Subject: Flying-wing observation drone, 200 a year

Hello,

We build survey and observation aircraft and sell them through dealers to foresters, rescue teams and pipeline owners. We need a small electric flying-wing drone that carries one stabilised camera. We expect to sell 200 a year.

It should fly for 90 minutes and weigh no more than 7.5 kg. Keep the span under 2.5 m and the length under 1 m. Taken apart, no piece may be longer than 1.4 m, so that it fits in an estate car. Our chargers are made for 22.2 V packs. We want 700 W of drive for the climb.

It must leave from the catapult our dealers already own. This pushes on two 4 mm pins that lie across the flight line, 393 mm apart, and reaches 18 m/s in 2.5 m before its carriage stops hard. There is no landing strip: users work among stubble and stones. It should touch down at 5 m/s or less and with no more than 15 g, and camera and propeller must come through unharmed.

Without turning the aircraft, the camera should look from 10 degrees below level ahead to 30 degrees behind straight down, and 60 degrees out to either side.

Expect light rain, air from -10 to 40 °C, and an hour parked in the sun. Dealers must be able to change the motor and the batteries with hand tools.

We aim at a works cost of 6,000 euros, with no more than 40,000 euros of tooling in all. We have an assembly hall, a paint booth, an electronics bench and a small machine shop. Regular suppliers do castings, composites, mouldings, printed parts, sheet work, textiles, circuit boards and woodwork.

Regards,
Product manager

## Design

## What the catapult and the field ask

I plan for 6.5 kg, of which the batteries are 1.85 kg.

- **Launch:** 18²/(2 × 2.5) = 65 m/s². That is 6.5 × 64.8 = 421 N, or 211 N a pin on average. I design for 220 N; the buyer must tell us the catapult's peak, and the shoes' bonds be worked out for it.
- **Flying away:** with about 0.58 m² of wing, 18 m/s needs a lift coefficient of 0.55. The stall with raised elevons has yet to be worked out.
- **Pull-up at 4 g:** 90 N on each outer wing.
- **Canopy opening at 20 m/s:** an estimated 900 N, or 14 g; to be tested.
- **Touchdown at 4.3 m/s:** ½ × 6.5 × 4.3² = 60 J.

## Which side meets the stubble

The camera sits in the nose for its view ahead, so the propeller pushes from the tail. That leaves the landing to settle.

| Question | Option | Verdict |
|---|---|---|
| Landing | Skid on the belly | From 15 m/s at a friction of 0.5 it slides 23 m; there is no such ground |
| | Parachute, belly down | The camera hangs only about 18 mm above the belly line, among the stones |
| | **Parachute, on its back on an airbag** | Camera and downturned winglets stay uppermost; the propeller parks level |
| Wing | One piece | 2.2 m long against 1.4 m allowed |
| | **Two plug-in wings** | Longest piece about 1.2 m, joiner included |
| Batteries | In the nose | About 130 mm further forward, they move the balance point 1.85/6.5 × 130 = 37 mm |
| | **In the wing roots** | Balance point near x = 387, an estimated 13 mm ahead of the neutral point |
| Skins | Injection moulded | Six large moulds break the tooling limit |
| | Carbon laid up by hand | Hours of work on every skin break the cost aim |
| | **Sheet formed in hollow tools** | Cheap tools and short cycles |

## Wings that plug in, skins that grow

The wing joint stands where the catapult's pins are. An aluminium shoe at the tail of each body rib has a hook open to the rear, so the pin falls away as the carriage brakes. The pin bears on 4 × 3 mm: 220/12 = 18 MPa.

A 20 mm carbon joiner slides into a carbon socket held by an aluminium yoke. At the joint the lift acts 377 mm out: 90 × 377 = 33,900 N mm. Over the tube's section modulus of 450 mm³ that is 75 MPa, low for carbon tube, which bears several hundred. One M5 screw locks each wing, and a 6 mm pin sets its incidence.

PC-ABS skins grow 75 × 10⁻⁶ × 45 K × 755 mm = 2.5 mm; the carbon spar hardly does. So the spar, with its joiner, is bonded only to the root rib and the first rib. The other ribs slide along it with the skins. The rear spar is cut from PC-ABS as well.

Each elevon takes 0.15 N m of air load. With a 17 mm horn and a 12 mm servo arm, the servo needs at most 0.15 × 12/17 = 0.11 N m, at neutral. It is rated at 0.3 N m.

## A motor in a 38 mm tail

A geared motor of 28.5 mm fits the slim tail. It gives 0.4 N m at 14,000 rpm, or 586 W at the shaft from 700 W. A finned aluminium sleeve holds it and stands in the cooling air's outlet. Three lobes in the sleeve take the 15 N of thrust, and plywood frames keep the hot sleeve off the plastic.

## Aiming the camera

The capsule rolls 135° each way, and a cradle tilts the camera inside it from 5° above level to 40° behind straight down. Before landing, the window rolls up under the hood.

- **Roll:** for 0.3 kg that is 3 mm out of balance at 4 g, 0.3 × 39 × 0.003 = 0.035 N m. The direct-drive motor gives 0.1 N m.
- **Tilt:** about 0.08 kg on the same terms needs 0.01 N m of the motor's 0.03.
- **Roll bearings:** at 14 g, as the canopy opens, the front one carries about 310 N; a 6802 takes over 1 kN at rest.
- **Window:** two strips that met straight down would lay their joint across the lens and blur the picture. So one strip bends round the tilt axis from above level to 44° behind straight down, then folds out to the capsule's skin. With the camera 30° behind, half of the 14 mm lens opening adds asin(7/35) = 12°, so the middle of the picture needs 42°.

## Getting two bags out in time

A canopy of 2.6 m² with a drag coefficient of 2.2 gives 4.3 m/s. A spring packed to 42 N throws it out of the belly. The latch carries about 18 N of this; at 12 mm and a friction of 0.3 its servo needs 0.06 N m and is rated at 0.18.

The fan fills the 30 l airbag at 6 l/s in 5 s, during which the aircraft sinks 22 m. The parachute must therefore open well above that height; back pressure slows the fan, so timed fillings must set it. Vents let the bag yield 140 mm: (60 + 9)/0.14 = 490 N on average.

## Made in two hundreds

| Pieces | Material | Process | What it asks of the shape |
|---|---|---|---|
| Body shells, wing skins | PC-ABS | Formed, routed, painted | Halves without undercuts, one thin wall |
| Hood, hatches, elevons, winglets, fairings, capsule, tub, battery sleeves, ejector plate, small covers, blocks and holders | PA12 | Sintered | Openings to let powder out |
| Frames, ribs, trays, spar webs | Plywood | Laser-cut, varnished | Flat, with tabs and slots that locate them |
| Rear spars | PC-ABS | Laser-cut | Flat |
| Window | PC | Cut, bent hot | No double curves |
| Launch shoes, bridle plates, battery clamps | Aluminium 6061-T6 | Laser-cut | 3 mm thick |
| Yoke, gimbal arms | Aluminium 6061-T6 | Milled | Few set-ups |
| Collar, neck, roll shaft, cradle, small round pieces | Aluminium 6061-T6 | Turned | Seats on one axis |
| Motor mount | Aluminium 6061-T6 | Extruded, bored | One section throughout |
| Propeller driver | Stainless steel 303 | Turned | Stud and hub in one |
| Ejector spring | Stainless steel 304 | Coiled | |
| Power and sensor boards | FR4 | Etched, placed | |

Motors, servos, bearings, carbon sections, radios, autopilot, canopy, airbag and propeller are bought.

## Wires and hoses

Each battery feeds the main plug through its own diode, so neither charges the other. The plug's 40 A fuse covers drive and electronics: (700 + 62)/22.2 = 34 A. A stop button under the hood cuts the drive. If the main supply fails, a backup battery keeps autopilot, latches and fan alive.

Plugs at the wing roots connect as the wings slide on. Camera leads pass through the hollow roll shaft. Two hoses join the air sensor to a port in the beak and to holes in the hood's flanks. The motor's leads lie in a coil long enough to draw it out.

## Building it and opening it again

Frames, yoke and camera head go into the lower shell, then motor, capsule and hood. The upper shell closes the body. Airbag, parachute and most electronics go in through three flush hatches. Each wing is built on its spar and slid on.

For a new motor, the dealer eases two set screws through holes in the tail and draws it out backwards. For batteries, he opens the avionics hatch, frees two lock screws, pulls off the wings and swings a clamp off each battery.

## Check against the brief

- **Span, length:** met, 2.2 m of 2.5 m and 843 mm of 1 m.
- **Longest piece:** met, about 1.2 m of 1.4 m.
- **Mass:** 6.5 kg is an estimate; to be weighed.
- **90 minutes:** to be tested. Two 7 Ah packs hold 311 Wh. With a fifth kept in reserve, that allows 166 W for everything. Cruise power must be worked out; if it is higher, drag must fall or the packs grow.
- **22.2 V:** met, with packs of six 3.7 V cells.
- **700 W climb:** the motor is rated for it. I expect heat to allow a minute, then 400 W; to be tested, once we know how long a climb the buyer needs.
- **Catapult:** the hooks fit pins and spacing; release to be tested.
- **Touchdown speed:** 4.3 m/s by calculation; to be tested.
- **15 g, nothing damaged:** to be tested. I expect a peak of 700 N, or 11 g.
- **Camera angles:** met for the middle of the picture, open for a wide one. The axes reach them all, and one window strip covers the lens at each of them without a joint. Past 32° behind straight down, the strip's fold blurs the picture; in a wide one it blurs the rear edge a few degrees sooner, so at 30° too. The fold must move further back, unless the buyer can do with a narrower picture there. A wide picture loses its upper edge near level, because the capsule's opening ends 7° above it.
- **Rain, heat, cold:** to be tested. The hatches have no gaskets; I rely on varnish, coated boards and drainage. The batteries' heat in the sun and their charge at -10 °C are still to be worked out.
- **Motor and battery changes:** met with hand tools.
- **Cost and tooling:** not costed; suppliers' prices must come in before release. Formed skins, laser-cut plywood and sintered parts without moulds serve both.

Two weak spots stay open. The wings must come off for every battery change; I have to ask whether that suits the users. The wing section has no reflex, so cruise may need about 10° of the elevons' 22°. A reflexed section or wings with twist, which they lack now, must bring this down. 


design.py (build123d, millimetres) builds the pieces and their assembly, and ends with product, the parts list, where each made piece names the folder of its shop programs. Its other words: bodies: what moves as one, the first standing still; joins: how the copies of a body hold; joints: a tree, each at 0 in the pose drawn; after: joints that move first; holds_by: the pair that keeps a setting, or hand, or load; lifted: off the floor for this move; stops: copies that meet at the end of a range; loops: pins that close a linkage; springs: their two ends; cables: drawn only; order: each copy with the way it comes from, and how far; show: about six seconds of the product at work; comes_out: pulls right out; yearly: how many are made in a year; spec: the ratings, loads, sizes and flows of such a product; turn: leaves its place by turning; drives: what moves each axis; tools: tool points with their payload; balances: it walks, flies, swims or balances. Part 1 of 4:

FILE: design.py
"""Flying-wing observation drone. X runs forward from the propeller shaft's end, Y to the left wing, Z up from the winglet tips."""
import math
from bisect import bisect
from functools import cache
from itertools import accumulate

from build123d import *


# ---- Outer shape
MID = 217  # parting plane of the body shells
THRUST_Z, CAMERA_Z = 218, 201
TAIL_X, NOSE_X, BEAK_X = 35, 645, 843
BODY_WALL, WING_WALL = 1.1, 0.95
PRINT_WALL = 1.0
BOND = 0.08  # each skin stops this far from its parting plane
GLUE = 0.1  # bond line between a frame and a skin
SEAM = 0.8  # open joint between body and wing
# x, spine half width, spine height, belly half width, belly depth, belly fullness, upper and lower blend into the wing (mm2)
BODY = [(30, 19, 20, 19, 18, 2.0, 50, 50), (60, 19, 20, 19, 18, 2.0, 120, 140), (100, 22, 24, 22, 23, 2.1, 250, 400),
        (150, 27, 31, 27, 35, 2.2, 700, 1800), (220, 35, 40, 35, 49, 2.3, 1400, 4500), (300, 44, 48, 45, 58, 2.4, 2100, 7500),
        (380, 52, 55, 55, 65, 2.5, 2500, 9000), (460, 58, 60, 59, 68, 2.5, 2600, 8500), (540, 62, 64, 55, 66, 2.5, 2500, 5000),
        (600, 64, 65, 49, 62, 2.5, 1700, 2200), (650, 65, 65, 42, 56, 2.5, 500, 800)]
STATIONS = [*range(30, 100, 10), *range(100, 170, 7), *range(170, 290, 10), *range(290, 500, 15), *range(500, 590, 10), *range(590, 652, 5)]
SPINE_FULLNESS, CHEEK_DEPTH = 1.8, 16
# Root airfoil: share of the chord from the leading edge, height above and depth below the parting plane
FOIL = [(0, 0, 0), (0.02, 11, 9), (0.08, 22, 15), (0.2, 32, 20), (0.35, 35, 22), (0.55, 31, 20), (0.75, 21, 14), (0.9, 10, 7), (1, 1.5, 1.5)]
TE_R = FOIL[-1][1]
ROOT_X, ROOT_Y, ROOT_CHORD, SEAM_ANGLE = 239, 199, 302, 7.6  # trailing edge at the wing joint
LE_SWEEP, TE_SWEEP, DIHEDRAL = 21.6, 12, 0.6
CENTRE_SPAN, CENTRE_TE, CENTRE_LE, CENTRE_FOIL = 170, 122, 611, (1.26, 1.42)  # the wing's edges and thickness this far inboard of the joint
TIP_Y, TIP_RUN, TIP_FOIL = 950, 755, (0.62, 0.8)  # the winglet is bonded on at TIP_Y
# Winglet: length along it, leading edge, trailing edge, thickness against the wing tip's
WINGLET = [(50, (237, 1000, 224), (67, 1001, 226), 0.89), (90, (218, 1041, 219), (57, 1039, 222), 0.74), (125, (200, 1064, 201), (50, 1066, 205), 0.57),
           (160, (180, 1076, 168), (43, 1078, 168), 0.42), (240, (137, 1087, 91), (29, 1089, 92), 0.27), (330, (88, 1098, 0), (15, 1100, 0), 0.15)]
BLADE_JOINT, BLADE_SPIGOT = 135, 7  # the winglet is a bend and a blade, bonded this far along it
# Hood: x, half width, top, crease, underside
HOOD = [(NOSE_X, 65, 282, 217, 201), (680, 59, 279, 217, 206), (720, 51, 275, 218, 211), (760, 42, 269, 218, 213), (790, 33, 260, 216, 212),
        (820, 20, 244, 213, 210), (BEAK_X, 1, 211, 210, 209)]
# Blade: radius, chord, angle, thickness
BLADE = [(8, 11, 42, 4), (20, 15, 41, 3.4), (35, 20, 37, 2.8), (55, 25, 30, 2.4), (72, 25, 25, 2), (86, 19, 22, 1.6), (94, 12, 21, 1.2), (97.5, 5, 20, 0.8)]

# ---- Frames of the centre body
PLY, THIN_PLY, SLOT_PLAY, RIM = 3, 2, 0.2, 7
KEEL_Y, KEEL_TAIL, HALVING, REAR_HALVING = 41.5, 205, -4, 11
MOTOR_FRAME_X, THRUST_FRAME_X, TAIL_FRAME_X, REAR_FRAME_X, BAY_FRAME_X, MAIN_FRAME_X, GIMBAL_FRAME_X = 112, 151.5, 215, 273.5, 418, 470, 613.5
NOSE_FRAME_X = NOSE_X - PLY / 2
FLOOR_Z, TAB, TRAY_TABS, TRAY_HALF = 176, 14, (-20, 20), 37  # the trays' top face
PILOT_22, CLEAR_M2, CLEAR_M3 = 1.7, 2.4, 3.4  # for tapping screws in nylon; for screws with their nuts bonded behind the plywood
POWER_AT, POWER_SIZE, POWER_HOLES, PCB, SPACER, DECK_SPACER = (541, 0), (96, 66), (88, 58), 1.6, 4, 24
DECK_Z = FLOOR_Z + SPACER + PCB + DECK_SPACER + PLY
PILOT_AT, PILOT_HOLES, SOFT_MOUNT = (522, -13), 30.5, 6  # the 30.5 square of flight controllers
XT60, MAIN_PLUG_Z, MAIN_PLUG_L = (16, 8), 241, 16  # the main plug stands on the spar yoke and pulls upward
XT60_POLE = 3.6  # from the middle: plus at the square end, minus at the chamfered one
LEAD_PLUG, LEAD_PLUG_L = (10, 5), 8
CONTROLLER_Z, CONTROLLER_PITCH = 206, 58
# Bought units on the deck, the keel webs and the frames, each in reach through a hatch: their place on it, and their length, width and height
TELEMETRY, RECEIVER, VIDEO_RADIO, BACKUP = (563, 0, (34, 50, 11)), (522, 19, (36, 22, 8)), (552, 16, (56, 26, 12)), (544, -24, (56, 30, 13))
RADIO_FINS, RADIO_FAN = (8, 1, 5), (25, 23, 10)  # the video transmitter's heat sink: count, thickness and height; its fan's frame, bore and hub
DIODE, MOTOR_SWITCH, CHOPPER = (466, 30.5, (32, 20, 8)), (14.5, 3, (36, 22, 10)), (0, -33, (28, 14, 6))
AERIAL, AERIAL_Y, CONTROL_AERIAL_Y, AIRSPEED, AIRSPEED_Z = (60, 12, 1), 190, -125, (22, 14, 7), 268
# The catapult's two pins push in hooks at the trailing edge, level with the centre of mass; X along the wing joint
LAUNCH_PIN, LAUNCH_AT, LAUNCH_HOOK = 4, -7, (-11, -2, 11)  # the pin's diameter and place; the hook's ends and height
SHOE_NECK, SHOE_END, SHOE_TONGUE = 8.5, 46, 6
NOSE_ROD_D, NOSE_ROD_BORE, BODY_ROD_SPAN = 8, 6, (104, 228)  # a tube behind each leading edge laps the seam of the two skins

# ---- Hatches: three flush hatches with hairline seams break the smooth spine and belly
UP, DOWN = 1, -1  # the side of the parting plane
HATCHES = {"avionics": (UP, BAY_FRAME_X + PLY / 2, 609), "airbag": (UP, 280, 410), "parachute": (DOWN, 236, 451)}  # side, aft end, fore end
HATCH_GAP, HATCH_R, HATCH_WALL, SKIRT, HATCH_SCREW_X, NAIL_X = 0.3, 3.2, 1.6, 1.5, 463.5, 440
TONGUE, LID_TONGUE = (8, 270.3, 272.7), (6, 4, 2)  # half width, underside and top; half width, lap and thickness
# The ejector's spring bears on the parachute hatch for as long as it is packed: it has a wide tongue and cross ribs
BELLY_TONGUE, LID_RIBS, LID_RIB_T = (13, 4, 2.4), ((237, 171.5), (307, 165), (377, 160), (447, 158)), 2  # each rib's aft face and top
TETHER_COIL, TETHER_OVAL, TETHER_TURNS, TETHER_PITCH = (427.5, 152.2), (9.5, 20), 4, 1.6  # its tether lies on it in a loose coil, ahead of the pack
LID_SWING, LID_DROP, LID_LIFT, PACK_DRAW, HEEL_L, TETHER_X = 90, 120, 25, 70, 12, 299

# ---- Parachute. It leaves from the belly, so the aircraft comes down on its back with camera and winglets uppermost:
# 4.3 m/s under 2.6 m2 at a drag coefficient of 2.2. The pack lies loose in its tub, and a spring throws it out at 3 m/s.
BRIDLE_AT, BRIDLE_PLATE, BRIDLE_EYE, BRIDLE_SCREWS = (389.5, 186), (40, 20), 8, (-14, 14)  # the bridle leaves under the balance point
TUB_AFT, TUB_FORE, TUB_HALF, TUB_ROOF, TUB_SCREWS = 240, 413.5, 35.6, 236, (285, 392)  # at its roof
TUB_WALL, TUB_DRAFT, TUB_RIM, PACK_PLAY = 1.2, 1.5, 8.5, 0.5  # the rim stops this far inside the belly
EJECTOR_X, EJECTOR_D, EJECTOR_WIRE, EJECTOR_COILS, EJECTOR_FREE, EJECTOR_FITTED, EJECTOR_SEAT = 322, 46, 2, 2.75, 88, 17, 5  # 42 N, 1.5 J
LATCH_X, LATCH_Z, LATCH_ARM, LATCH_LUGS, LATCH_CASE, LATCH_SEAT, SHELF_HALF = 429, 163, 12, (-8.5, 19.5), (23, 12, 22), 6, 30

AIRBAG, AIRBAG_BASE = (280.5, 391, 37.8), 1  # packed: aft end, fore end, half width; the cloth under the fan
FAN_X, FAN, FAN_BORE, FAN_PITCH = 368, (40, 40, 15), 37, 32
BAG_LATCH_AT, BAG_SHELF = (401.5, 11.5, 261.5), (392, -13, 18)  # the shelf's aft and inner edge, and the place of its tab

# ---- Wing
HINGE_AT, HINGE_Z, HINGE_SWEEP = (-3.7, 594), 1.4, 14.7  # the elevon's axis at its horn, from the root's trailing edge
ELEVON_Y, ELEVON_GAP, ELEVON_THROW, COVE = 600, 2.4, 22, 4.5
GUIDE_AT, GUIDE_R, END_FLOAT = 7, 8.5, 1.4  # a tongue locates the elevon beside its horn, and both its ends are free to grow
HINGE_BUSH, HORN_BUSH, EYE = (4.5, 3.03, 5), 2.5, 1.52  # outside, bore, length; with the eyes they leave 0.3 degrees of play
HORN, SERVO_AT, SERVO_ARM, CLEVIS_L, BLADE_T, ROD_SLOT, TRIM_R = 17, (38, 1), 12, 15, 1.6, (41.5, 5.2), 2.1
FAIRING = [(-8, 3.0, 20.0), (-4, 3.7, 21.8), (3, 3.8, 22.4), (12, 3.8, 22.0), (24, 3.8, 20.6), (36, 3.8, 19.3), (43, 3.5, 18.3), (47, 1.5, 17.2)]  # x, half width, depth
SPAR_X, CAP, REAR_SPAR_X, LEAD_X = 76, (8, 1.5), 18, 48  # ahead of the hinge
RIBS = {"A": -550, "B": -440, "C": -419, "D": -320, "E": -204, "F": -100, "G": 15, "H": 105}  # along the hinge from the horn
STOP_RIB, BAY_RIB, SERVO_RIB, SERVO_LUGS, SERVO_TOP = "C", "E", "G", (-9.7, 25.7), 4.5
# The skins grow in the sun and the carbon spar does not: it is bonded to the root rib and rib A only, and the other ribs slide on it
GROWTH = 75e-6 * 45  # of PC-ABS, 45 K above or below the bonding shop's 20 C
COMPASS, COMPASS_AT = (16, 14, 4), (-87, 3)  # on the left spar web, far from the gimbal's magnets and the power leads
SERVO_COVER, HINGE_ROD, ROD_GRIP = -38, (-565.2, 381), 45  # a flush cover over each servo, and the rod that frees the elevon from the wing's root
GRIP_THREAD, GRIP_FLATS = (6, 1, 6), (4, 7)  # diameter, pitch and length; across and long
# A battery lies in each wing's root. That balances the aircraft near x = 387, 4.5% of the mean chord ahead of its neutral point,
# and it cruises at 20 m/s with the elevons 10 degrees up; in the nose the batteries would take nearly all the elevons' travel.
BATTERY, BATTERY_AT, BATTERY_PLAY, PLUG_L, PAD = (72, 30, 180), (144, 222.6), 0.4, 12, (30, 20, 6)  # the squeezed pad backs the battery as its plug goes home
CLAMP_AT, CLAMP_L, CLAMP_W = BATTERY[0] / 2 + 7, 16, 8  # a finger on one screw holds the battery in its sleeve
SOCKET_FLANGE, SOCKET_FLOAT, HOLDER_WALL = (12, -5, -3), 0.5, 2  # width and faces of the battery socket's flange
JOINER_D, JOINER_BORE, SOCKET_D, JOINER_Z = 20, 16, 24, 222
JOINER_START, JOINER_END, SOCKET_END, LOCK_AT, PLUG_D = 16, 416.8, 226, 9.5, 12  # along the joiner from the centre line
YOKE, YOKE_HUB, YOKE_END, STUB_D, PLUG_HOLE = 30, 36, 76, 28, (PLUG_D + 0.2, 2)
LOCK_GROOVE, LOCK_SCREW = (8, 5.6), 12  # diameter and width: the lock screw's end enters it and clamps on its floor, however the plug is turned
PIN_X, PIN_Z, PIN_D, PIN_L, WING_PLUG = 20, 220, 6, 70, (16, 9)
SPIGOT = 12

# ---- Propeller drive. Turned pieces are steps of (diameter, where it ends) along X.
SHAFT_D, SHAFT_END, STUD_THREAD, DRIVE_PIN_X = 5, 12, 6.8, 15.5
PRESSED_2 = 1.98  # reamed for a pin of 2 that is pressed in
HUB_D, HUB_AFT, HUB_FORE, HUB_BORE = 22.5, 8, 17, 10
MOTOR_D, MOTOR_X, MOTOR_SEAM, MOTOR_BACK, COVER_CIRCLE = 28.5, 26.5, 30, 118, 22.4  # the gearbox stands out of the tail
# A finned sleeve in the cooling air's outlet holds the motor. It is screwed to plywood, and air flows between it and the shells
MOUNT_D, MOUNT_TUBE, MOUNT_LIP, MOUNT_RIB, MOUNT_RIBS, MOUNT_CIRCLE = 34.4, 30, 27.5, 6, (0, 120, 240), 28.2
FINS, FIN_T, FIN_PITCH = 6, 1, 14.5  # from rib to rib
MOUNT_ENDS, MOUNT_BORE = (38, THRUST_FRAME_X - PLY / 2), MOTOR_D + 0.05
SET_SCREWS, KEY_HOLE = (44, 56), 2.5  # the key reaches them through the tail's top
TURNED = {
    "driver": (0, [(SHAFT_D, HUB_AFT + 0.4), (HUB_BORE - 0.05, HUB_FORE), (HUB_D, 19.5)], [(0, SHAFT_END - 1), (SHAFT_D, 19.5)]),
    "washer": (6, [(17, HUB_AFT)], [(5.2, HUB_AFT)]),
    "plug": (3, [(PLUG_D, JOINER_START), (JOINER_D - 0.5, JOINER_START + 2), (JOINER_BORE - 0.1, 38)], [(0, 22), (12, 38)]),
    "rod grip": (0, [(GRIP_THREAD[0], ROD_GRIP)], [(0, ROD_GRIP - 15), (3.1, ROD_GRIP)]),
}

# ---- Camera head
COLLAR_D, NECK_D, CAPSULE_R, STEP_R, TILT_X = 70, 62, 35.5, 33, 722
STEP_X, CAPSULE_X, CAPSULE_WALL, RECESS_R = 664.6, 672, 1.5, 41.5
WINDOW_R, WINDOW_W, WINDOW_T, WINDOW_UP, WINDOW_LAP = 34.5, 32, 1.5, 12, 2.5
WINDOW_SCREW, EAR_W, EAR_END = (678, 30.5), 8, 27.5  # a screw goes in from each side, through an ear of the window
WINDOW_BACK, WEB_ARC, LEDGE_ARC = 44, 49, 35  # the window bends on this far behind straight down, then folds out to the skin; webs and ledges hold its edges
CAPSULE_SEAM = (680, 0.5, 0.3)  # place, width and depth
COLLAR_SCREWS, COLLAR_SCREW_X, COLLAR_LOCK_R = [40 * k for k in range(9)], 647.5, 32.7  # a set screw in the front face locks each
CAPSULE_SCREWS, CAPSULE_SCREW_X = (140, 180, 220), 667.6  # under the hood
DAMPER, DAMPER_CIRCLE = 10, 55
ROLL_BEARING, ROLL_BEARINGS_X, ROLL_RANGE = (15, 17.9, 24, 5), (629, 641), 135  # 6802
ROLL_MOTOR_X, ROLL_MOTOR_L, NECK_WEB, FLANGE_X, FLOOR_X = 653, 9, (642, 646), 665, 670
NECK_END, STOP_R, STOP_D, STOP_DEPTH, SEAL_GROOVE = 664, 29, 2, 2.5, (59.9, 671.3, 673.4)
ENCODER_HOLES, DRIVER_HOLES, NECK_LEAD = [(0, 17), (0, -17)], [(-23, 0), (11.5, 20), (11.5, -20)], (20, 0)
TILT_BEARING, TILT_POSE, TILT_RANGE = (6, 7.2, 10, 3), 45, (-50, 85)  # MR106; the lens looks TILT_POSE down
MOTOR_ARM_Y, SENSOR_ARM_Y, ARM_T, ARM_W, ARM_SCREWS, ARM_CUP = 22, -13.5, 4, 16, (-5.5, 5.5), (28, 30.4, 8.5)
POST_PITCH, POST_D, POST_H, SENSOR_HEAD, SENSOR_BOARD, CAMERA_D = 20, 4.6, 3.5, 27, (26, 24), 22
HOOD_WALL, HOOD_SCREWS, GNSS_AT = 1.3, [(-33, 240), (33, 240), (-17, 267), (17, 267)], (682, 246)
PITOT_Z, STATIC_AT, AIR_BORE = 213.5, (658, 264.5), 1.5  # a port in the beak, and a gallery from flank to flank
INTAKE = 68  # the recess runs on to the nose frame this far to each side of the top, and leads the cooling air in
BUTTON_AT, BUTTON = (657, 51, 215), (12, 14, 16)  # the stop button lies sunk under the hood's left cheek: body, rim and length
TILT_STOP_R, TILT_STOP_SEAT, TILT_STOP_DEPTH, CAMERA_SEAT, CAMERA_WAY = 11, 3.7, 2.2, 13, (5, 11.5)  # the way's diameter and place
LENS_FACE, CORRECTOR = 28, (21, 0, 1.2)  # a cylinder lens of +0.5 dioptre leaves less than 0.1 of the bent window's -0.44
CAPSULE_STOPS = (35, 145, 215, 325)  # lugs that seat the capsule on the roll shaft's rim
WINDOW_AFT, WINDOW_BED, ARM_L = CAPSULE_X + 1, WINDOW_R + 0.05, TILT_X - FLOOR_X
NUT_FLATS, NUT_FLATS_END, ROLL_THREAD, CRADLE_D, BEARING_LIP, ARM_LEAD = 19, 626.5, (15, 1), 30, 9, (-11, 4)
INNER_W = WINDOW_W - 2 * (WINDOW_LAP + GLUE)
TILT_SEAT, NECK_LEAD_D = TILT_BEARING[2] + 0.03, 7  # the tilt bearings are bonded in
TURNED |= {
    "collar": (625, [(66, 639), (COLLAR_D, 650)], [(40, 629), (60, NECK_WEB[0]), (NECK_D + 0.05, 650)]),
    "neck": (629, [(30, NECK_WEB[0]), (NECK_D, NECK_END)], [(24.03, 634), (22, 641), (24.03, NECK_WEB[1]), (52, ROLL_MOTOR_X), (54, NECK_END)]),
    "roll shaft": (623, [(15, NECK_WEB[1]), (17.5, ROLL_MOTOR_X - 1), (24.95, ROLL_MOTOR_X + ROLL_MOTOR_L), (26.2, FLANGE_X), (NECK_D, 675)], [(10, FLOOR_X), (56, 675)]),
    "roll spacer": (ROLL_BEARINGS_X[0] + ROLL_BEARING[3], [(17.7, ROLL_BEARINGS_X[1])], [(15.1, ROLL_BEARINGS_X[1])]),
    "roll nut": (624, [(22, 628.2), (17.7, 629)], [(15, 629)]),
    "pitot port": (824, [(3, 832), (5, 842)], [(AIR_BORE, 842)]),
    # along the tilt axis from the middle of the head
    "cradle": (-18.7, [(5.99, SENSOR_ARM_Y), (7.1, -13), (CRADLE_D, 13), (13.95, 21.5), (7.1, MOTOR_ARM_Y), (5.99, 25.8)], [(4.05, -16.7), (0, 8), (4, 25.8)]),
}


def sin(degrees):
    return math.sin(math.radians(degrees))


def cos(degrees):
    return math.cos(math.radians(degrees))


def tan(degrees):
    return math.tan(math.radians(degrees))


def spline(xs, ys):
    """The batten curve through these points, as a function."""
    h = [b - a for a, b in zip(xs, xs[1:])]
    lean, bend = [0.0], [0.0]
    for k in range(1, len(h)):
        pivot = 2 * (h[k - 1] + h[k]) - h[k - 1] * lean[-1]
        lean.append(h[k] / pivot)
        bend.append((6 * ((ys[k + 1] - ys[k]) / h[k] - (ys[k] - ys[k - 1]) / h[k - 1]) - h[k - 1] * bend[-1]) / pivot)
    bend.append(0.0)
    for k in range(len(h) - 1, 0, -1):
        bend[k] -= lean[k] * bend[k + 1]

    def value(x):
        k = min(max(bisect(xs, x) - 1, 0), len(h) - 1)
        t = (x - xs[k]) / h[k]
        return ys[k] * (1 - t) + ys[k + 1] * t - h[k] ** 2 * t * (1 - t) * ((2 - t) * bend[k] + (1 + t) * bend[k + 1]) / 6
    return value


def fair(stations, rows):
    """The row at any station, faired through a table's rows."""
    columns = [spline(stations, column) for column in zip(*rows)]
    return cache(lambda at: [column(at) for column in columns])


def curve(points):
    return Edge.make_spline([Vector(p) for p in points], parameters=list(range(len(points))))


def closed(*runs):
    """A wire of curves through each run of points, joined by straight lines."""
    edges = []
    for run, after in zip(runs, runs[1:] + runs[:1]):
        if len(run) > 1:
            edges.append(curve(run))
        if (Vector(run[-1]) - Vector(after[0])).length > 1e-6:
            edges.append(Edge.make_line(run[-1], after[0]))
    return Wire(edges)


def block(x0, x1, y0, y1, z0, z1):
    return Solid.make_box(abs(x1 - x0), abs(y1 - y0), abs(z1 - z0), Plane((min(x0, x1), min(y0, y1), min(z0, z1))))


# ---- The skin. side is 1 above the parting plane and -1 below it.
ORDINATE = {side: spline([math.sqrt(r[0]) for r in FOIL], [r[column] for r in FOIL]) for side, column in ((UP, 1), (DOWN, 2))}
BODY_ROW = fair([r[0] for r in BODY], [r[1:] for r in BODY])
HOOD_ROW = fair([-math.sqrt(BEAK_X - r[0]) for r in HOOD], HOOD)
SEAM_FRAME = Pos(ROOT_X, ROOT_Y, MID) * Rot(0, 0, SEAM_ANGLE)  # X along the joint, Y outboard
WING = SEAM_FRAME * Rot(DIHEDRAL, 0, 0)


def foil(side, share, chord, thick):
    """Height of the airfoil at a share of its chord, with a round trailing edge."""
    return (thick * ORDINATE[side](math.sqrt(share)) + (1 - thick) * TE_R * share) * math.sqrt(1 - math.exp(2 * (share - 1) * chord / TE_R))


def blend(a, b, width):
    return max(a, b) + max(1 - abs(a - b) / width, 0) ** 3 * width / 6


def body_square(side, x, y):
    """The square of the body's height, below 0 beyond its edge: spine or belly, blended into the wing."""
    half, high, belly_half, deep, full, upper_blend, lower_blend = BODY_ROW(x)
    inboard = (ROOT_Y + (x - ROOT_X) * tan(SEAM_ANGLE) - y) / CENTRE_SPAN
    root_le = ROOT_X + ROOT_CHORD * cos(SEAM_ANGLE)
    te, le = ROOT_X + (CENTRE_TE - ROOT_X) * inboard, root_le + (CENTRE_LE - root_le) * inboard
    thick = 1 + (CENTRE_FOIL[side < 0] - 1) * inboard
    if x > le:
        wing = (le - x) / (le - te) * (thick * ORDINATE[side](0.01) / 0.01) ** 2
    elif x < te:
        wing = 2 * TE_R * (x - te) - (x - te) ** 2 / 2
    else:
        wing = foil(side, (le - x) / (le - te), le - te, thick) ** 2
    wing -= max(-inboard * CENTRE_SPAN - 3, 0) ** 3 / 250  # closes the loft outboard of the joint
    if side == UP:
        return blend(high ** 2 * (1 - (y / half) ** max(SPINE_FULLNESS, 4 - full)), wing, upper_blend)
    cheek = CHEEK_DEPTH ** 2 * (1 - (y / half) ** 2)
    return blend(deep ** 2 * (1 - (y / belly_half) ** full), blend(wing, cheek, min(lower_blend, 300)), lower_blend)


@cache
def body_edge(side, x):
    """Half width at which this side's surface runs out."""
    inside, outside = 0, 330
    for _ in range(36):
        y = (inside + outside) / 2
        inside, outside = (y, outside) if body_square(side, x, y) > 0 else (inside, y)
    return inside


def body_width(side, x):
    """Half width of a shell's rim: along the fuselage the lower follows the upper."""
    own = body_edge(side, x)
    return own + (body_edge(UP, x) - own) * min(max((180 - own) / 60, 0), 1)


def body_height(side, x, y):
    near = [(math.floor(x), 1 - x % 1), (math.floor(x) + 1, x % 1)]
    shift = sum(share * (body_edge(side, at) - body_width(side, at)) * (abs(y) / body_width(side, at)) ** 3 for at, share in near)
    return math.sqrt(max(body_square(side, x, abs(y) + shift), 0))


def wing_edges(run):
    """Leading and trailing edge at this distance from the root, in the wing's frame."""
    return ROOT_CHORD - run * tan(LE_SWEEP - SEAM_ANGLE), -run * tan(TE_SWEEP - SEAM_ANGLE)


def wing_height(side, x, run):
    le, te = wing_edges(run)
    return foil(side, min(max((le - x) / (le - te), 0), 1), le - te, 1 + (TIP_FOIL[side < 0] - 1) * run / TIP_RUN)


def within(height, side, x, y, depth):
    """Height of the surface that lies depth inside a skin: the lowest place of a ball that rolls on it."""
    def rest(dx, dy):
        return height(side, x + dx, y + dy) - math.sqrt(max(depth ** 2 - dx ** 2 - dy ** 2, 0))
    gx, gy = (height(side, x - 0.5, y) - height(side, x + 0.5, y)), (height(side, x, y - 0.5) - height(side, x, y + 0.5))
    steep = math.hypot(gx, gy) + 1e-9
    return min(rest(gx / steep * depth * sin(a), gy / steep * depth * sin(a)) for a in range(0, 91, 6))


@cache
def body_net(side, count=28):
    """Points on the left half of a shell: a row at each station, closer together toward the rim."""
    net = []
    for x in STATIONS:
        width = body_width(side, x)
        turns = [90 * k / 120 for k in range(121)]
        fine = [(width * sin(t), body_height(side, x, width * sin(t))) for t in turns]
        run = [0, *accumulate(math.dist(a, b) for a, b in zip(fine, fine[1:]))]
        hull = math.hypot(*BODY_ROW(x)[1 - side:3 - side]) * 1.4
        rank = [0.7 * s / (s ** 6 + hull ** 6) ** (1 / 6) * (1 + (hull / run[-1]) ** 6) ** (1 / 6) + 0.11 * math.log((run[-1] + 2) / (run[-1] - s + 2)) + 0.15 * s / run[-1] for s in run]
        spots = [(i := bisect(rank, r := rank[-1] * k / count) - 1, (r - rank[i]) / (rank[i + 1] - rank[i])) for k in range(count)]
        ys = [width * sin(turns[i] + f * turns[1]) for i, f in spots]
        net.append([*(Vector(x, y, side * body_height(side, x, y)) for y in ys), Vector(x, width, 0)])
    return net


@cache
def body_half(side, wall=0.0):
    """Half of the centre body as a solid on the parting plane; with wall, the room inside it."""
    net, wires = body_net(side), []
    for i, row in enumerate(net):
        fore, aft = net[min(i + 1, len(net) - 1)], net[max(i - 1, 0)]
        ring = [Vector(row[1].X, -row[1].Y, row[1].Z), *row, Vector(row[-2].X, row[-2].Y, -row[-2].Z)]
        inward = [(ring[j + 2] - ring[j]).cross(fore[j] - aft[j]).normalized() * side * wall for j in range(len(row))]
        left = [Vector(p.X + n.X * (0 < i < len(net) - 1), p.Y + n.Y, p.Z + n.Z) for p, n in zip(row, inward)]
        wires.append(closed([*(Vector(p.X, -p.Y, p.Z) for p in left[:0:-1]), *left]))
    return Solid.make_loft(wires)


SHARES = [*(0.45 * (1 - cos(90 * k / 16)) for k in range(16)), *(1 - 0.55 * (k / 22) ** 2.6 * (1.6 - 0.6 * k / 22) - 2e-4 * (k / 22 * (22 - k)) for k in range(22, -1, -1))]


def foil_line(heights, wall):
    """Points (x, height) from the leading to the trailing edge, moved inward by wall."""
    ring = [(heights[1][0], -heights[1][1]), *heights, (heights[-2][0], -heights[-2][1])]
    ways = [Vector(a[1] - b[1], b[0] - a[0]).normalized() * wall for a, b in zip(ring, ring[2:])]
    return [(x + n.X, h + n.Y) for (x, h), n in zip(heights, ways)]


@cache
def wing_half(side, wall=0.0, past=10):
    """Half of an outer wing as a solid on its parting plane, longer than the skin; with wall, the room inside it."""
    wires = []
    for run in (-past, TIP_RUN + 15 + past):
        le, te = wing_edges(run)
        line = foil_line([(x := le + (te - le) * u, wing_height(side, x, run) * (0 < u < 1)) for u in SHARES], wall)
        wires.append(closed([(x, run, side * h) for x, h in line]))
    return Solid.make_loft(wires, ruled=True)


def seen_from(frame, point):
    return (frame.inverse() * Pos(point)).position


def tip_point(side, share):
    """The wing's surface at the winglet's joint."""
    run = TIP_RUN
    for _ in range(4):
        le, te = wing_edges(run)
        x = le + (te - le) * share
        point = (WING * Pos(x, run, side * wing_height(side, x, run) * (0 < share < 1))).position
        run += TIP_Y - point.Y
    return Vector(point.X, TIP_Y, point.Z)


TIP_LE, TIP_TE = tip_point(UP, 0), tip_point(UP, 1)
WINGLET_ROW = fair([0, *(r[0] for r in WINGLET)], [(*TIP_LE, *TIP_TE, 1), *((*le, *te, thick) for _, le, te, thick in WINGLET)])


def winglet_section(along, wall=0.0):
    """The airfoil across the winglet; with wall, that of the room inside it."""
    row, on = WINGLET_ROW(along), WINGLET_ROW(along + 0.1)
    le, te = Vector(row[:3]), Vector(row[3:6])
    way = Vector(on[:3]) + Vector(on[3:6]) - le - te
    chord, aft = (te - le).length, (te - le).normalized()
    out = Vector(0, -way.Z, way.Y).normalized() if 0 < along < WINGLET[-1][0] - 2 else Vector(0, along > 0, along <= 0)
    out = (out - aft * out.dot(aft)).normalized()
    first, last = (1.5 * wall + 0.6 * wall / row[6]) / chord, 1 - 5 * wall / row[6] / chord
    lines = []
    for side in (UP, DOWN):
        shares = [first + (last - first) * u for u in SHARES]
        heights = [foil(side, u, chord, TIP_FOIL[side < 0] * row[6]) for u in SHARES]
        if wall:
            heights = [max(foil(side, s, chord, TIP_FOIL[side < 0] * row[6]) - wall * (1.03 + 0.9 * (1 - u) ** 14), 0.3) * math.sqrt(math.tanh(u * chord / 1.5) * math.tanh((1 - u) * chord / 1.5)) for s, u in zip(shares, SHARES)]
        lines.append([le + aft * chord * s + out * side * h for s, h in zip(shares, heights)])
    return closed(lines[0][::-1] + lines[1][1:-1] + [lines[0][-1]])


@cache
def winglet_body(wall=0.0):
    stations = [2 + 15 * k for k in range(21)] if wall else [k * WINGLET[-1][0] / 22 for k in range(23)]
    return Solid.make_loft([winglet_section(s, wall) for s in stations])


@cache
def hood_body(wall=0.0):
    """The hood without the camera's recess; with wall, the room inside it."""
    wires, first = [], math.sqrt(BEAK_X - NOSE_X - (3 if wall else 0.2))
    last = 3.5 if wall else 0.4
    for k in range(25):
        s = first + (last - first) * k / 24
        _, half, top, crease, under = HOOD_ROW(-s)
        lean = 1 + 1.5 / s
        half, top, crease, under = half - 1.15 * wall * lean, top - wall * lean, crease + wall * 0.8, under + wall
        across = [cos(180 * j / 20) for j in range(21)]
        dome = [(BEAK_X - s * s, half * t, crease + (top - crease) * math.sqrt(max(1 - abs(t) ** SPINE_FULLNESS, 0))) for t in across]
        chin = [(BEAK_X - s * s, -half * t, crease + (under - crease) * (1 - t * t) ** 0.7) for t in across]
        wires.append(closed(dome, chin))
    return Solid.make_loft(wires)


# ---- Places
BEND, BLADE_FRAME = Pos(0, TIP_Y, MID) * Rot(-8, 0, 0), Pos(*WINGLET[-1][2]) * Rot(-79, 0, 10)  # in which the winglet's two pieces lie flat
HINGE_PLAN = Pos(*HINGE_AT, 0) * Rot(0, 0, HINGE_SWEEP - SEAM_ANGLE)  # in the wing's frame: X ahead of the hinge, Y along it
SPAR = WING * HINGE_PLAN
HINGE = SPAR * Pos(0, 0, HINGE_Z)
UPRIGHT = Rot(90, 0, 0)  # a flat piece's Y points up
ALONG_X, ALONG_Y = Rot(0, 90, 0), Rot(-90, 0, 0)  # a round piece's Z points along X, or along Y
THRUST, CAMERA = Pos(0, 0, THRUST_Z) * ALONG_X, Pos(0, 0, CAMERA_Z) * ALONG_X  # their X points down
TILT = Pos(TILT_X, 0, CAMERA_Z) * ALONG_Y
CRADLE = Pos(TILT_X, 0, CAMERA_Z) * Rot(0, TILT_POSE, 0) * ALONG_Y  # its X is the line of sight


def spanwise(x, z):
    """A level line beside the spar, x ahead of the hinge: the frame's Y runs along it from the centre line."""
    point = (SPAR * Pos(x, 0, 0)).position
    return Pos(point.X + point.Y * tan(HINGE_SWEEP), 0, z) * Rot(0, 0, HINGE_SWEEP)


def meets(line, frame):
    """Where a spanwise line passes through a flat piece: its X and Y there, and how far along the line."""
    a, b = (seen_from(frame, (line * Pos(0, s, 0)).position) for s in (0, 1))
    s = a.Z / (a.Z - b.Z)
    return a.X + (b.X - a.X) * s, a.Y + (b.Y - a.Y) * s, s


def along_hinge(x, y):
    """How far along the hinge from the horn the plane at y lies, x ahead of the hinge."""
    return (y - SPAR.position.Y - x * sin(HINGE_SWEEP)) / cos(HINGE_SWEEP)


def across(x):
    return Location(Plane((x, 0, MID), x_dir=(0, 1, 0), z_dir=(1, 0, 0)))


def right(place, flip="Y"):
    """The place on the right side that mirrors one on the left, for a piece that is mirrored, or symmetric, along its axis flip."""
    plane = Plane(place)
    origin, x, z = (Vector(v.X, -v.Y, v.Z) for v in (plane.origin, plane.x_dir, plane.z_dir))
    return Location(Plane(origin, x_dir=x, z_dir=-z if flip == "Z" else z))


def pair(place, flip="Y"):
    return [place, right(place, flip)]


def radial(angle, radius, z):
    """On a round piece: Z points outward."""
    return Rot(0, 0, angle) * Pos(radius, 0, z) * Rot(0, 90, 0)


def square(centre, pitch):
    return [(centre[0] + a * pitch[0] / 2, centre[1] + b * pitch[1] / 2) for a in (-1, 1) for b in (-1, 1)]


def ring_of(diameter, count, first=0):
    return [(diameter / 2 * cos(first + 360 * k / count), diameter / 2 * sin(first + 360 * k / count)) for k in range(count)]


JOINER = spanwise(SPAR_X + PLY / 2 + JOINER_D / 2 + 0.1, JOINER_Z)
PIN_LINE, PLUG_LINE = spanwise(PIN_X, PIN_Z), spanwise(LEAD_X, PIN_Z)
BATTERY_LINE = spanwise(*BATTERY_AT)
KEEL = Pos(0, KEEL_Y, MID) * UPRIGHT
BODY_RIB = SEAM_FRAME * Pos(0, -PLY / 2 - 0.1, 0) * UPRIGHT
HATCH_SCREW = Pos(HATCH_SCREW_X, 0, MID + body_height(UP, HATCH_SCREW_X, 0) - 0.6)
YOKE_SCREW = Pos(HATCH_SCREW_X - JOINER.position.X, 0, YOKE / 2)
ROOT_RIB = WING * Pos(0, SEAM + PLY / 2, 0) * UPRIGHT
SPAR_WEB = SPAR * Pos(SPAR_X, 0, 0) * Rot(0, 0, 90) * UPRIGHT
REAR_SPAR = SPAR * Pos(REAR_SPAR_X, 0, 0) * Rot(0, 0, 90) * UPRIGHT
RIB = {name: SPAR * Pos(0, run, 0) * UPRIGHT for name, run in RIBS.items()}
RIB_T = {name: PLY if name in ("A", "B", SERVO_RIB) else THIN_PLY for name in RIBS}
WING_CONTACT, BATTERY_CONTACT = (line * Pos(0, (meets(line, BODY_RIB)[2] + meets(line, ROOT_RIB)[2]) / 2, 0) * ALONG_Y for line in (PLUG_LINE, BATTERY_LINE))
SLEEVE = BATTERY_CONTACT * Pos(0, 0, PLUG_L)
SLEEVE_RIBS = {name: seen_from(RIB[name], SLEEVE.position).Z for name in ("A", "B", STOP_RIB)}  # how far from the sleeve's mouth
SERVO = HINGE * Pos(SERVO_AT[0], SERVO_TOP, SERVO_AT[1]) * UPRIGHT
ROD_L = math.hypot(SERVO_AT[0], HORN + SERVO_AT[1] - SERVO_ARM)
ROD = HINGE * Pos(0, 0, -HORN) * Rot(0, -math.degrees(math.acos(SERVO_AT[0] / ROD_L)), 0)  # from the horn toward the servo
ELEVON_ENDS = (ELEVON_Y + ELEVON_GAP / 2, TIP_Y - ELEVON_GAP)
HINGE_PIN = along_hinge(0, ELEVON_ENDS[1]) - 9
PIVOT = {name: Pos(aft + 2 * HATCH_GAP, 0, MID + side * body_height(side, aft, 0)) for name, (side, aft, _) in HATCHES.items()}  # the middle of a hatch's aft edge
BAY_TOP, BAG_SHELF_Z = TUB_ROOF + PLY, BAG_LATCH_AT[2] - LATCH_SEAT - PLY / 2
EJECTOR_FLOOR = TUB_ROOF - TUB_WALL - EJECTOR_FITTED
FAN_SCREWS, MOUNT_SCREWS = square((FAN_X, 0), (FAN_PITCH, FAN_PITCH)), ring_of(MOUNT_CIRCLE, len(MOUNT_RIBS))
BRIDLE, BRIDLE_MOUTHS = KEEL * Pos(BRIDLE_AT[0], BRIDLE_AT[1] - MID, PLY), [Rot(0, turn, 0) * Pos(0, -1, PLY / 2) for turn in (0, 180)]
ARM_RISE = FLOOR_Z - PLY - LATCH_SEAT - LATCH_Z  # of a latch arm over its servo
TETHER_EYE = Pos(TETHER_X, 0, MID + body_height(UP, TETHER_X, 0) - 3.8) * UPRIGHT
DIODE_SOCKETS = [Location(Plane((way * DIODE[2][0] / 2, 0, DIODE[2][2] / 2), x_dir=(0, 1, 0), z_dir=(way, 0, 0))) for way in (1, -1)]  # in and out
SWITCH_SOCKETS = [Pos(way * (XT60[0] + 1) / 2, -MOTOR_SWITCH[2][1] / 2, MOTOR_SWITCH[2][2] / 2) * UPRIGHT for way in (-1, 1)]
NOSE_ROD = WING * Pos(ROOT_CHORD, 0, 0) * Rot(0, 0, LE_SWEEP - SEAM_ANGLE) * Pos(-WING_WALL - GLUE - NOSE_ROD_D / 2, 0, 0)
NOSE_ROD_ENDS = (6.5, 753)
GUIDE = HINGE * Pos(0, GUIDE_AT, 0) * UPRIGHT
HINGE_FACES = (along_hinge(0, ELEVON_Y) - 1.2, along_hinge(0, TIP_Y) - 1)  # of the hinge block and the winglet
ELEVON_FACES = (HINGE_FACES[0] + END_FLOAT, HINGE_FACES[1] - END_FLOAT)
FLOOR_TAB, ROOF_TAB = FLOOR_Z - PLY / 2 - MID, TUB_ROOF + PLY / 2 - MID
CONTROLLER_SCREWS = [(way * CONTROLLER_PITCH / 2, CONTROLLER_Z) for way in (-1, 1)]
POWER_SCREWS, PILOT_SCREWS = square(POWER_AT, POWER_HOLES), square(PILOT_AT, (PILOT_HOLES, PILOT_HOLES))
DAMPERS = ring_of(DAMPER_CIRCLE, 4, 45)
LOCKS = [(-LOCK_AT * sin(HINGE_SWEEP), way * LOCK_AT * cos(HINGE_SWEEP)) for way in (1, -1)]
ARM_FEET = [(z, y) for y in (MOTOR_ARM_Y + ARM_T / 2, SENSOR_ARM_Y - ARM_T / 2) for z in ARM_SCREWS]
ARM_HOLES = [Pos(-ARM_L, y, 0) * Rot(0, -90, 0) for y in ARM_SCREWS]
POSTS = [(-POST_PITCH / 2, 0), (POST_PITCH / 2, 0)]
WINDOW_SEATS = [Pos(WINDOW_SCREW[1], way * (WINDOW_W / 2 + WINDOW_T), WINDOW_SCREW[0]) * Rot(-90 * way, 0, 0) for way in (1, -1)]
TILT_PLANE = Plane((0, 0, TILT_X), x_dir=(1, 0, 0), z_dir=(0, -1, 0))  # in the capsule: X down, Y forward
WINDOW_FOLD = ((WINDOW_BED - WINDOW_T) * sin(WINDOW_BACK) + 3 * WINDOW_T) / cos(WINDOW_BACK)  # this far behind the tilt axis the window lies flat on the skin again
COLLAR_LOCKS = [Rot(0, 0, a) * Pos(COLLAR_LOCK_R, 0, TURNED["collar"][1][-1][1]) for a in COLLAR_SCREWS]
STATIC_NIPPLE = Pos(STATIC_AT[0], 0, STATIC_AT[1]) * Rot(0, -125, 0)  # points at the hood's rear window
TILT_STOP = radial(90, TILT_STOP_R, TURNED["cradle"][1][1][1]) * Rot(0, 90, 0)  # on the cradle's face toward the sensor arm
BODY_SKIN, WING_SKIN = (body_height, BODY_WALL + GLUE, Pos(0, 0, MID)), (wing_height, WING_WALL + GLUE, WING)


# ---- Outlines of frames and ribs
def room(skin, place, thick):
    """For a flat piece that stands in a skin: how far it may reach up or down at each X."""
    height, depth, frame = skin
    plane = Plane(frame.inverse() * place)
    faces = [plane.origin + plane.z_dir * t for t in (-thick / 2, thick / 2)]
    return cache(lambda side, s: min(within(height, side, p.X + plane.x_dir.X * s, p.Y + plane.x_dir.Y * s, depth) for p in faces))


def outline(reach, first, last, least=1.5, pitch=4):
    """The face that fills this room from first to last, or to where the skins close in."""
    ends = []
    for end in (first, last):
        good = (first + last) / 2
        for _ in range(16):
            good, end = (end, end) if min(reach(UP, end), reach(DOWN, end)) > least else ((s, end) if min(reach(UP, s := (good + end) / 2), reach(DOWN, s)) > least else (good, s))
        ends.append(good)
    fine, runs = [ends[0] + (ends[1] - ends[0]) * (1 - cos(180 * k / 120)) / 2 for k in range(121)], []
    for side in (UP, DOWN):
        run = [0, *accumulate(math.hypot(b - a, reach(side, b) - reach(side, a)) for a, b in zip(fine, fine[1:]))]
        count = round(run[-1] / pitch)
        spots = [fine[i := bisect(run, r := run[-1] * k / count) - 1] + (fine[i + 1] - fine[i]) * (r - run[i]) / (run[i + 1] - run[i]) for k in range(count)]
        runs.append([(s, side * reach(side, s), 0) for s in [*spots, ends[1]]][::-side])
    return Face(closed(*runs))

def lightening(reach, *spans):
    """Windows between the given X that leave a rim above and below."""
    for a, b in spans:
        top, bottom = (side * (min(reach(side, s) for s in (a + 3, (a + b) / 2, b - 3)) - RIM) for side in (UP, DOWN))
        with Locations(((a + b) / 2, (top + bottom) / 2)):
            RectangleRounded(b - a, top - bottom, min(b - a, top - bottom) * 0.4, mode=Mode.SUBTRACT)


def notch(x0, x1, y0, y1, corner=0, mode=Mode.SUBTRACT):
    with Locations(((x0 + x1) / 2, (y0 + y1) / 2)):
        RectangleRounded(abs(x1 - x0), abs(y1 - y0), corner, mode=mode) if corner else Rectangle(abs(x1 - x0), abs(y1 - y0), mode=mode)


def slot(x, y, wide, high):
    """Takes a tab or a crossing web of this size."""
    notch(x - (wide + SLOT_PLAY) / 2, x + (wide + SLOT_PLAY) / 2, y - (high + SLOT_PLAY) / 2, y + (high + SLOT_PLAY) / 2)


def holes(diameter, *places):
    with Locations(*places):
        Circle(diameter / 2, mode=Mode.SUBTRACT)


def passage(line, place, diameter, skew):
    """The hole for a round bar that passes aslant through plywood."""
    with Locations(meets(line, place)[:2]):
        SlotOverall((diameter + 0.15) / cos(skew) + PLY * tan(skew), diameter + 0.15, mode=Mode.SUBTRACT)


def cap_line(side):
    """Outer face of a spar cap: its two ends as (along the hinge, height). It is straight and clears the skin all along."""
    reach = room(WING_SKIN, SPAR_WEB, CAP[0])
    a, b = meets(spanwise(SPAR_X, MID), ROOT_RIB)[2], along_hinge(SPAR_X + CAP[0] / 2, TIP_Y) - 0.3 - GROWTH * TIP_RUN
    a = seen_from(SPAR_WEB, (spanwise(SPAR_X, MID) * Pos(0, a, 0)).position).X + PLY / 2 + 0.6
    sag = max(reach(side, a) * (1 - k / 8) + reach(side, b) * k / 8 - reach(side, a + (b - a) * k / 8) for k in range(9))
    return [(s, side * (reach(side, s) - sag)) for s in (a, b)]


def cap_seat(side, run):
    """Height of a spar cap's inner face."""
    (a, za), (b, zb) = cap_line(side)
    return za + (zb - za) * (run - a) / (b - a) - side * CAP[1]


def cap_place(side):
    (a, za), (b, zb) = cap_line(side)
    return SPAR * Pos(SPAR_X, (a + b) / 2, (za + zb - side * CAP[1]) / 2) * Rot(math.degrees(math.atan2(zb - za, b - a)), 0, 0)


# ---- Profiles of turned pieces
def stepped(z, steps, way, edge=0.3):
    """Points (radius, z) along steps of (diameter, end), with every outer edge chamfered; way is 1 outside and -1 in a bore."""
    points = []
    for k, (d, end) in enumerate(steps):
        for at, into, other in ((z, 1, k - 1), (end, -1, k + 1)):
            drop = way * (d - steps[other][0]) / 2 if 0 <= other < len(steps) else 1
            size = min(edge, drop / 2, (end - z) / 3) if d and drop > 0 else 0
            points += [(d / 2 - way * size, at), (d / 2, at + into * size)][::into] if size else [(d / 2, at)]
        z = end
    return points


def profiles(name):
    z, outside, inside = TURNED[name]
    return stepped(z, outside, 1), stepped(z, inside, -1)


def half_section(name):
    outside, inside = profiles(name)
    return Plane.XZ * Face(Wire.make_polygon(outside + inside[::-1]))


def drill(diameter, depth, *places, sink=0, point=True):
    """Holes down the Z of each place, depth deep at the full diameter, and countersunk to sink."""
    r = diameter / 2
    mouth = [(sink / 2, 1), (sink / 2, 0), (r, r - sink / 2)] if sink else [(r, 1)]
    tool = Solid.revolve(Plane.XZ * Face(Wire.make_polygon([(0, 1), *mouth, (r, -depth), (0, -depth - point * r * tan(31))])), 360, Axis.Z)
    with Locations(*places):
        add(tool, mode=Mode.SUBTRACT)


def disc(diameter, z0, z1, bore=0, at=(0, 0), mode=Mode.ADD):
    solid = Solid.make_cylinder(diameter / 2, z1 - z0, Plane((*at, z0)))
    add(solid.cut(Solid.make_cylinder(bore / 2, z1 - z0, Plane((*at, z0)))) if bore else solid, mode=mode)


def prism(points, z0, z1, plane=Plane.XY):
    return Solid.extrude(plane.offset(z0) * Face(Wire.make_polygon(points)), plane.z_dir * (z1 - z0))


def mirrored(piece):
    with BuildPart() as part:
        add(piece)
        mirror(about=Plane.XZ, mode=Mode.REPLACE)
    return part.part


# ---- Centre body
def seam_y(x):
    return ROOT_Y + (x - ROOT_X) * tan(SEAM_ANGLE)


def body_plan(aft, fore):
    return [(aft, seam_y(aft)), (aft, -seam_y(aft)), (fore, -seam_y(fore)), (fore, seam_y(fore))]


def hatch_plan(name, gap=0.0):
    _, aft, fore = HATCHES[name]
    with BuildSketch(mode=Mode.PRIVATE) as plan:
        notch(aft + 2 * gap, fore - (2 if name == "avionics" else 3) * gap, gap - KEEL_Y, KEEL_Y - gap, HATCH_R, Mode.ADD)
    return plan.sketch_local.face()


def key_holes():
    """In the tail's top, for the key of the motor's screws."""
    return [Pos(x, 0, body_height(UP, x, 0)) for x in SET_SCREWS]


def shoe_notches():
    """The corners of the trailing edge that the launch shoes fill."""
    with BuildSketch(mode=Mode.PRIVATE) as plan:
        notch(LAUNCH_HOOK[0], SHOE_NECK + HATCH_R, -PLY - 3 * GLUE, 6, HATCH_R, Mode.ADD)
    left = Pos(0, 0, -MID) * SEAM_FRAME * plan.sketch_local.face()
    return [left, left.mirror(Plane.XZ)]


def make_shell(side):
    with BuildPart() as part:
        add(body_half(side))
        add(prism(body_plan(TAIL_X, NOSE_X), side * BOND, side * 100), mode=Mode.INTERSECT)
        add(body_half(side, BODY_WALL), mode=Mode.SUBTRACT)
        openings = [hatch_plan(name) for name in HATCHES if HATCHES[name][0] == side]
        extrude(openings + shoe_notches(), 100, dir=(0, 0, side), mode=Mode.SUBTRACT)
        if side == UP:
            drill(KEY_HOLE, 3, *key_holes())
    return part.part


def make_upper_shell():
    return make_shell(UP)


def make_lower_shell():
    return make_shell(DOWN)


def body_rod():
    """The place of the tube behind the body's leading edge, and its length."""
    ends = []
    for y in BODY_ROD_SPAN:
        inside, outside = MAIN_FRAME_X, NOSE_X
        for _ in range(24):
            x = (inside + outside) / 2
            inside, outside = (x, outside) if body_square(UP, x, y) > 0 else (inside, x)
        ends.append(Vector(inside, y, MID))
    way = ends[1] - ends[0]
    return Pos(ends[0]) * Rot(0, 0, math.degrees(math.atan2(-way.X, way.Y))) * Pos(-BODY_WALL - GLUE - NOSE_ROD_D / 2, 0, 0) * ALONG_Y, round(way.length)


def keel_slots():
    for y in (-KEEL_Y, KEEL_Y):
        slot(y, HALVING + 50, PLY, 100)


def wing_frame(x):
    """A frame from body rib to body rib, with a tab into each."""
    reach, end = room(BODY_SKIN, across(x), PLY), seam_y(x - PLY / 2) - (PLY + 0.1) / cos(SEAM_ANGLE)
    add(outline(reach, -end, end))
    notch(-end - PLY + 0.4, end + PLY - 0.4, -1, 3, mode=Mode.ADD)
    return reach


def make_tail_frame():
    """Carries the motor controller behind the parachute's tub; the cooling air and the motor's leads leave above it."""
    with BuildPart() as part:
        with BuildSketch():
            add(outline(room(BODY_SKIN, across(TAIL_FRAME_X), PLY), -KEEL_Y - 6, KEEL_Y + 6, pitch=3))
            keel_slots()
            holes(CLEAR_M3, *((y, z - MID) for y, z in CONTROLLER_SCREWS))
            notch(-24, 24, 4, 22, 7)
        extrude(amount=PLY / 2, both=True)
    return part.part


def make_rear_frame():
    """Comes down over the keel webs, and bridges the parachute's tub."""
    inner, roof = KEEL_Y - PLY / 2 - 1, TUB_ROOF + SLOT_PLAY - MID
    with BuildPart() as part:
        with BuildSketch():
            reach = wing_frame(REAR_FRAME_X)
            slot(0, REAR_HALVING - 50, 2 * KEEL_Y + PLY, 100)
            notch(-inner, inner, 0, roof, 3)
            slot(0, ROOF_TAB, TAB, PLY)
            lightening(reach, (52, 88), (-88, -52))
        extrude(amount=PLY / 2, both=True)
    return part.part


def make_bay_frame():
    """Closes the parachute's bay in front, and stops short of its hatch."""
    with BuildPart() as part:
        with BuildSketch():
            add(outline(room(BODY_SKIN, across(BAY_FRAME_X), PLY), -KEEL_Y - 6, KEEL_Y + 6))
            keel_slots()
            notch(-KEEL_Y - 7, KEEL_Y + 7, FLOOR_TAB - 6, -100)
            slot(0, ROOF_TAB, TAB, PLY)
            for y in TRAY_TABS:
                slot(y, FLOOR_TAB, TAB, PLY)
            slot(BAG_SHELF[2], BAG_SHELF_Z - MID, TAB, PLY)
            notch(-30, 30, -33, 11, 8)
            holes(12, (-24, 33))  # for the airbag's leads
        extrude(amount=PLY / 2, both=True)
    return part.part


def make_main_frame():
    with BuildPart() as part:
        with BuildSketch():
            reach = wing_frame(MAIN_FRAME_X)
            keel_slots()
            notch(-KEEL_Y, KEEL_Y, JOINER_Z + YOKE / 2 - 1 - MID, 80)
            for y in TRAY_TABS:
                slot(y, FLOOR_TAB, TAB, PLY)
                holes(8, (y / 2, -reach(DOWN, y / 2)))  # water runs aft, and out at the parachute hatch's seam
            notch(-31, 31, -36, -16, 6)
            lightening(reach, (55, 100), (-100, -55))
        extrude(amount=PLY / 2, both=True)
    return part.part


def make_gimbal_frame():
    with BuildPart() as part:
        with BuildSketch():
            add(outline(room(BODY_SKIN, across(GIMBAL_FRAME_X), PLY), -64, 64, pitch=3))
            keel_slots()
            for y in TRAY_TABS:
                slot(y / 2, FLOOR_TAB, TAB, PLY)
            holes(CLEAR_M3, *((y, CAMERA_Z - MID + z) for y, z in DAMPERS))
            holes(28, (0, CAMERA_Z - MID))
            holes(8, *((y, z - MID) for y, z in HOOD_SCREWS))  # for the driver
            holes(10, (-52, 6), (52, 6))  # for cooling air
            notch(-18, 18, 18, 38, 8)
            notch(-TONGUE[0] - 1, TONGUE[0] + 1, TONGUE[1] - MID - 0.8, TONGUE[2] - MID + 0.2)
        extrude(amount=PLY / 2, both=True)
    return part.part


def intake(radius, half=INTAKE):
    """A sector about -X, which is the top of the camera head."""
    a, top, b = ((-radius * cos(t), radius * sin(t)) for t in (-half, 0, half))
    return Face(Wire([Edge.make_line((0, 0), b), Edge.make_three_point_arc(b, top, a), Edge.make_line(a, (0, 0))]))


def make_nose_frame():
    with BuildPart() as part:
        with BuildSketch():
            add(outline(room(BODY_SKIN, across(NOSE_FRAME_X), PLY), -70, 70, pitch=2.5))
            holes(COLLAR_D + 2, (0, CAMERA_Z - MID))
            holes(CLEAR_M3, *((y, z - MID) for y, z in HOOD_SCREWS))
            with Locations((0, CAMERA_Z - MID)):
                add(Rot(0, 0, -90) * intake(RECESS_R), mode=Mode.SUBTRACT)
            notch(-16, 16, 15, 42, 6)
        extrude(amount=PLY / 2, both=True)
    return part.part


def make_motor_frame():
    """Steadies the motor's mount on its three ribs, and lets the air through between them."""
    with BuildPart() as part:
        with BuildSketch():
            add(outline(room(BODY_SKIN, across(MOTOR_FRAME_X), PLY), -25, 25, pitch=2.5))
            with Locations(*(Pos(0, THRUST_Z - MID) * Rot(0, 0, rib + 90) for rib in MOUNT_RIBS)):
                add(intake(MOUNT_D / 2 + 1, 48), mode=Mode.SUBTRACT)
            holes(MOUNT_D + GLUE, (0, THRUST_Z - MID))
        extrude(amount=PLY / 2, both=True)
    return part.part


def make_thrust_frame():
    """The motor's mount is screwed to its three tongues."""
    ribs = [Pos(0, THRUST_Z - MID) * Rot(0, 0, rib + 90) for rib in MOUNT_RIBS]
    with BuildPart() as part:
        with BuildSketch():
            add(outline(room(BODY_SKIN, across(THRUST_FRAME_X), PLY), -34, 34, pitch=2.5))
            holes(MOUNT_D + 6, (0, THRUST_Z - MID))
            with Locations(*ribs):
                SlotCenterPoint((MOUNT_CIRCLE / 2 + 2, 0), (MOUNT_CIRCLE / 2, 0), 10)
                holes(CLEAR_M3, (MOUNT_CIRCLE / 2, 0))
        extrude(amount=PLY / 2, both=True)
    return part.part


def make_keel_web():
    reach = room(BODY_SKIN, KEEL, PLY)
    with BuildPart() as part:
        with BuildSketch():
            add(outline(reach, KEEL_TAIL, NOSE_X - PLY, pitch=6))
            for x in (TAIL_FRAME_X, BAY_FRAME_X, MAIN_FRAME_X, GIMBAL_FRAME_X):
                slot(x, HALVING - 50, PLY, 100)
            slot(REAR_FRAME_X, REAR_HALVING + 50, PLY, 100)
            with Locations((BRIDLE_AT[0], BRIDLE_AT[1] - MID)):
                notch(-7, 7, -BRIDLE_PLATE[1] / 2 - 6, 5, 4)  # the bridle's leg goes round its plate here
                holes(CLEAR_M3, *((x, 0) for x in BRIDLE_SCREWS))
            passage(JOINER, KEEL, STUB_D, HINGE_SWEEP)
            lightening(reach, (223, 260), (482, 520))
            for window in ((288, 340, -25, 12), (427, 461, -37, -16), (532, 574, -28, -4), (619, 636, -8, 22)):
                notch(*window, 6)
        extrude(amount=PLY / 2, both=True)
    return part.part


def joint_holes(place):
    """What crosses the wing joint: the incidence pin and the servo's plug."""
    skew = HINGE_SWEEP - SEAM_ANGLE
    passage(PIN_LINE, place, PIN_D, skew)
    slot(*meets(PLUG_LINE, place)[:2], WING_PLUG[0] + PLY * tan(skew), WING_PLUG[1])


def frame_slot(x):
    slot(meets(Pos(x, 0, MID), BODY_RIB)[0], 1, PLY + 0.5, 4)


def make_launch_shoe():
    """The tail of a body rib. Its hook is open aft, so the catapult's pin falls behind as the carriage brakes."""
    reach, (aft, fore, high) = room(BODY_SKIN, BODY_RIB, PLY), LAUNCH_HOOK
    with BuildPart() as part:
        with BuildSketch():
            add(outline(reach, SHOE_NECK, SHOE_END))
            notch(fore, SHOE_NECK, -reach(DOWN, SHOE_NECK), reach(UP, SHOE_NECK), mode=Mode.ADD)
            notch(aft, fore, -high / 2, high / 2, 2, Mode.ADD)
            notch(SHOE_END, SHOE_END + SHOE_TONGUE, 1 - SHOE_TONGUE / 2, 1 + SHOE_TONGUE / 2, mode=Mode.ADD)
            frame_slot(REAR_FRAME_X)
            mouth = (LAUNCH_PIN + SLOT_PLAY) / 2
            holes(2 * mouth, (LAUNCH_AT, 0))
            Polygon((LAUNCH_AT, mouth), (aft - 1, mouth + 1), (aft - 1, -mouth - 1), (LAUNCH_AT, -mouth), align=None, mode=Mode.SUBTRACT)
        extrude(amount=PLY / 2, both=True)
    return part.part


def make_body_rib():
    reach = room(BODY_SKIN, BODY_RIB, PLY)
    with BuildPart() as part:
        with BuildSketch():
            add(outline(reach, SHOE_END, ROOT_CHORD))
            slot(SHOE_END, 1, 2 * SHOE_TONGUE, SHOE_TONGUE)
            passage(JOINER, BODY_RIB, SOCKET_D, HINGE_SWEEP - SEAM_ANGLE)
            joint_holes(BODY_RIB)
            frame_slot(MAIN_FRAME_X)
            x, z, _ = meets(BATTERY_LINE, BODY_RIB)
            slot(x - HOLDER_WALL / 2, z, XT60[0] + 2 * SOCKET_FLOAT + HOLDER_WALL + 0.5, SOCKET_FLANGE[0] + 2 * SOCKET_FLOAT + 2 * HOLDER_WALL)
            notch(243, 276, -7, 7, 5)
        extrude(amount=PLY / 2, both=True)
    return part.part


def make_avionics_tray():
    aft, fore, half = MAIN_FRAME_X + PLY / 2, GIMBAL_FRAME_X - PLY / 2, TRAY_HALF
    with BuildPart() as part:
        with BuildSketch():
            Polygon((aft, -half), (fore - 45, -half), (fore, 8 - half), (fore, half - 8), (fore - 45, half), (aft, half), align=None)
            for y in TRAY_TABS:
                notch(aft - PLY, aft, y - TAB / 2, y + TAB / 2, mode=Mode.ADD)
                notch(fore, fore + PLY, (y - TAB) / 2, (y + TAB) / 2, mode=Mode.ADD)
            holes(CLEAR_M3, *POWER_SCREWS)
            notch(490, 592, -18, 18, 8)
        extrude(amount=PLY / 2, both=True)
    return part.part
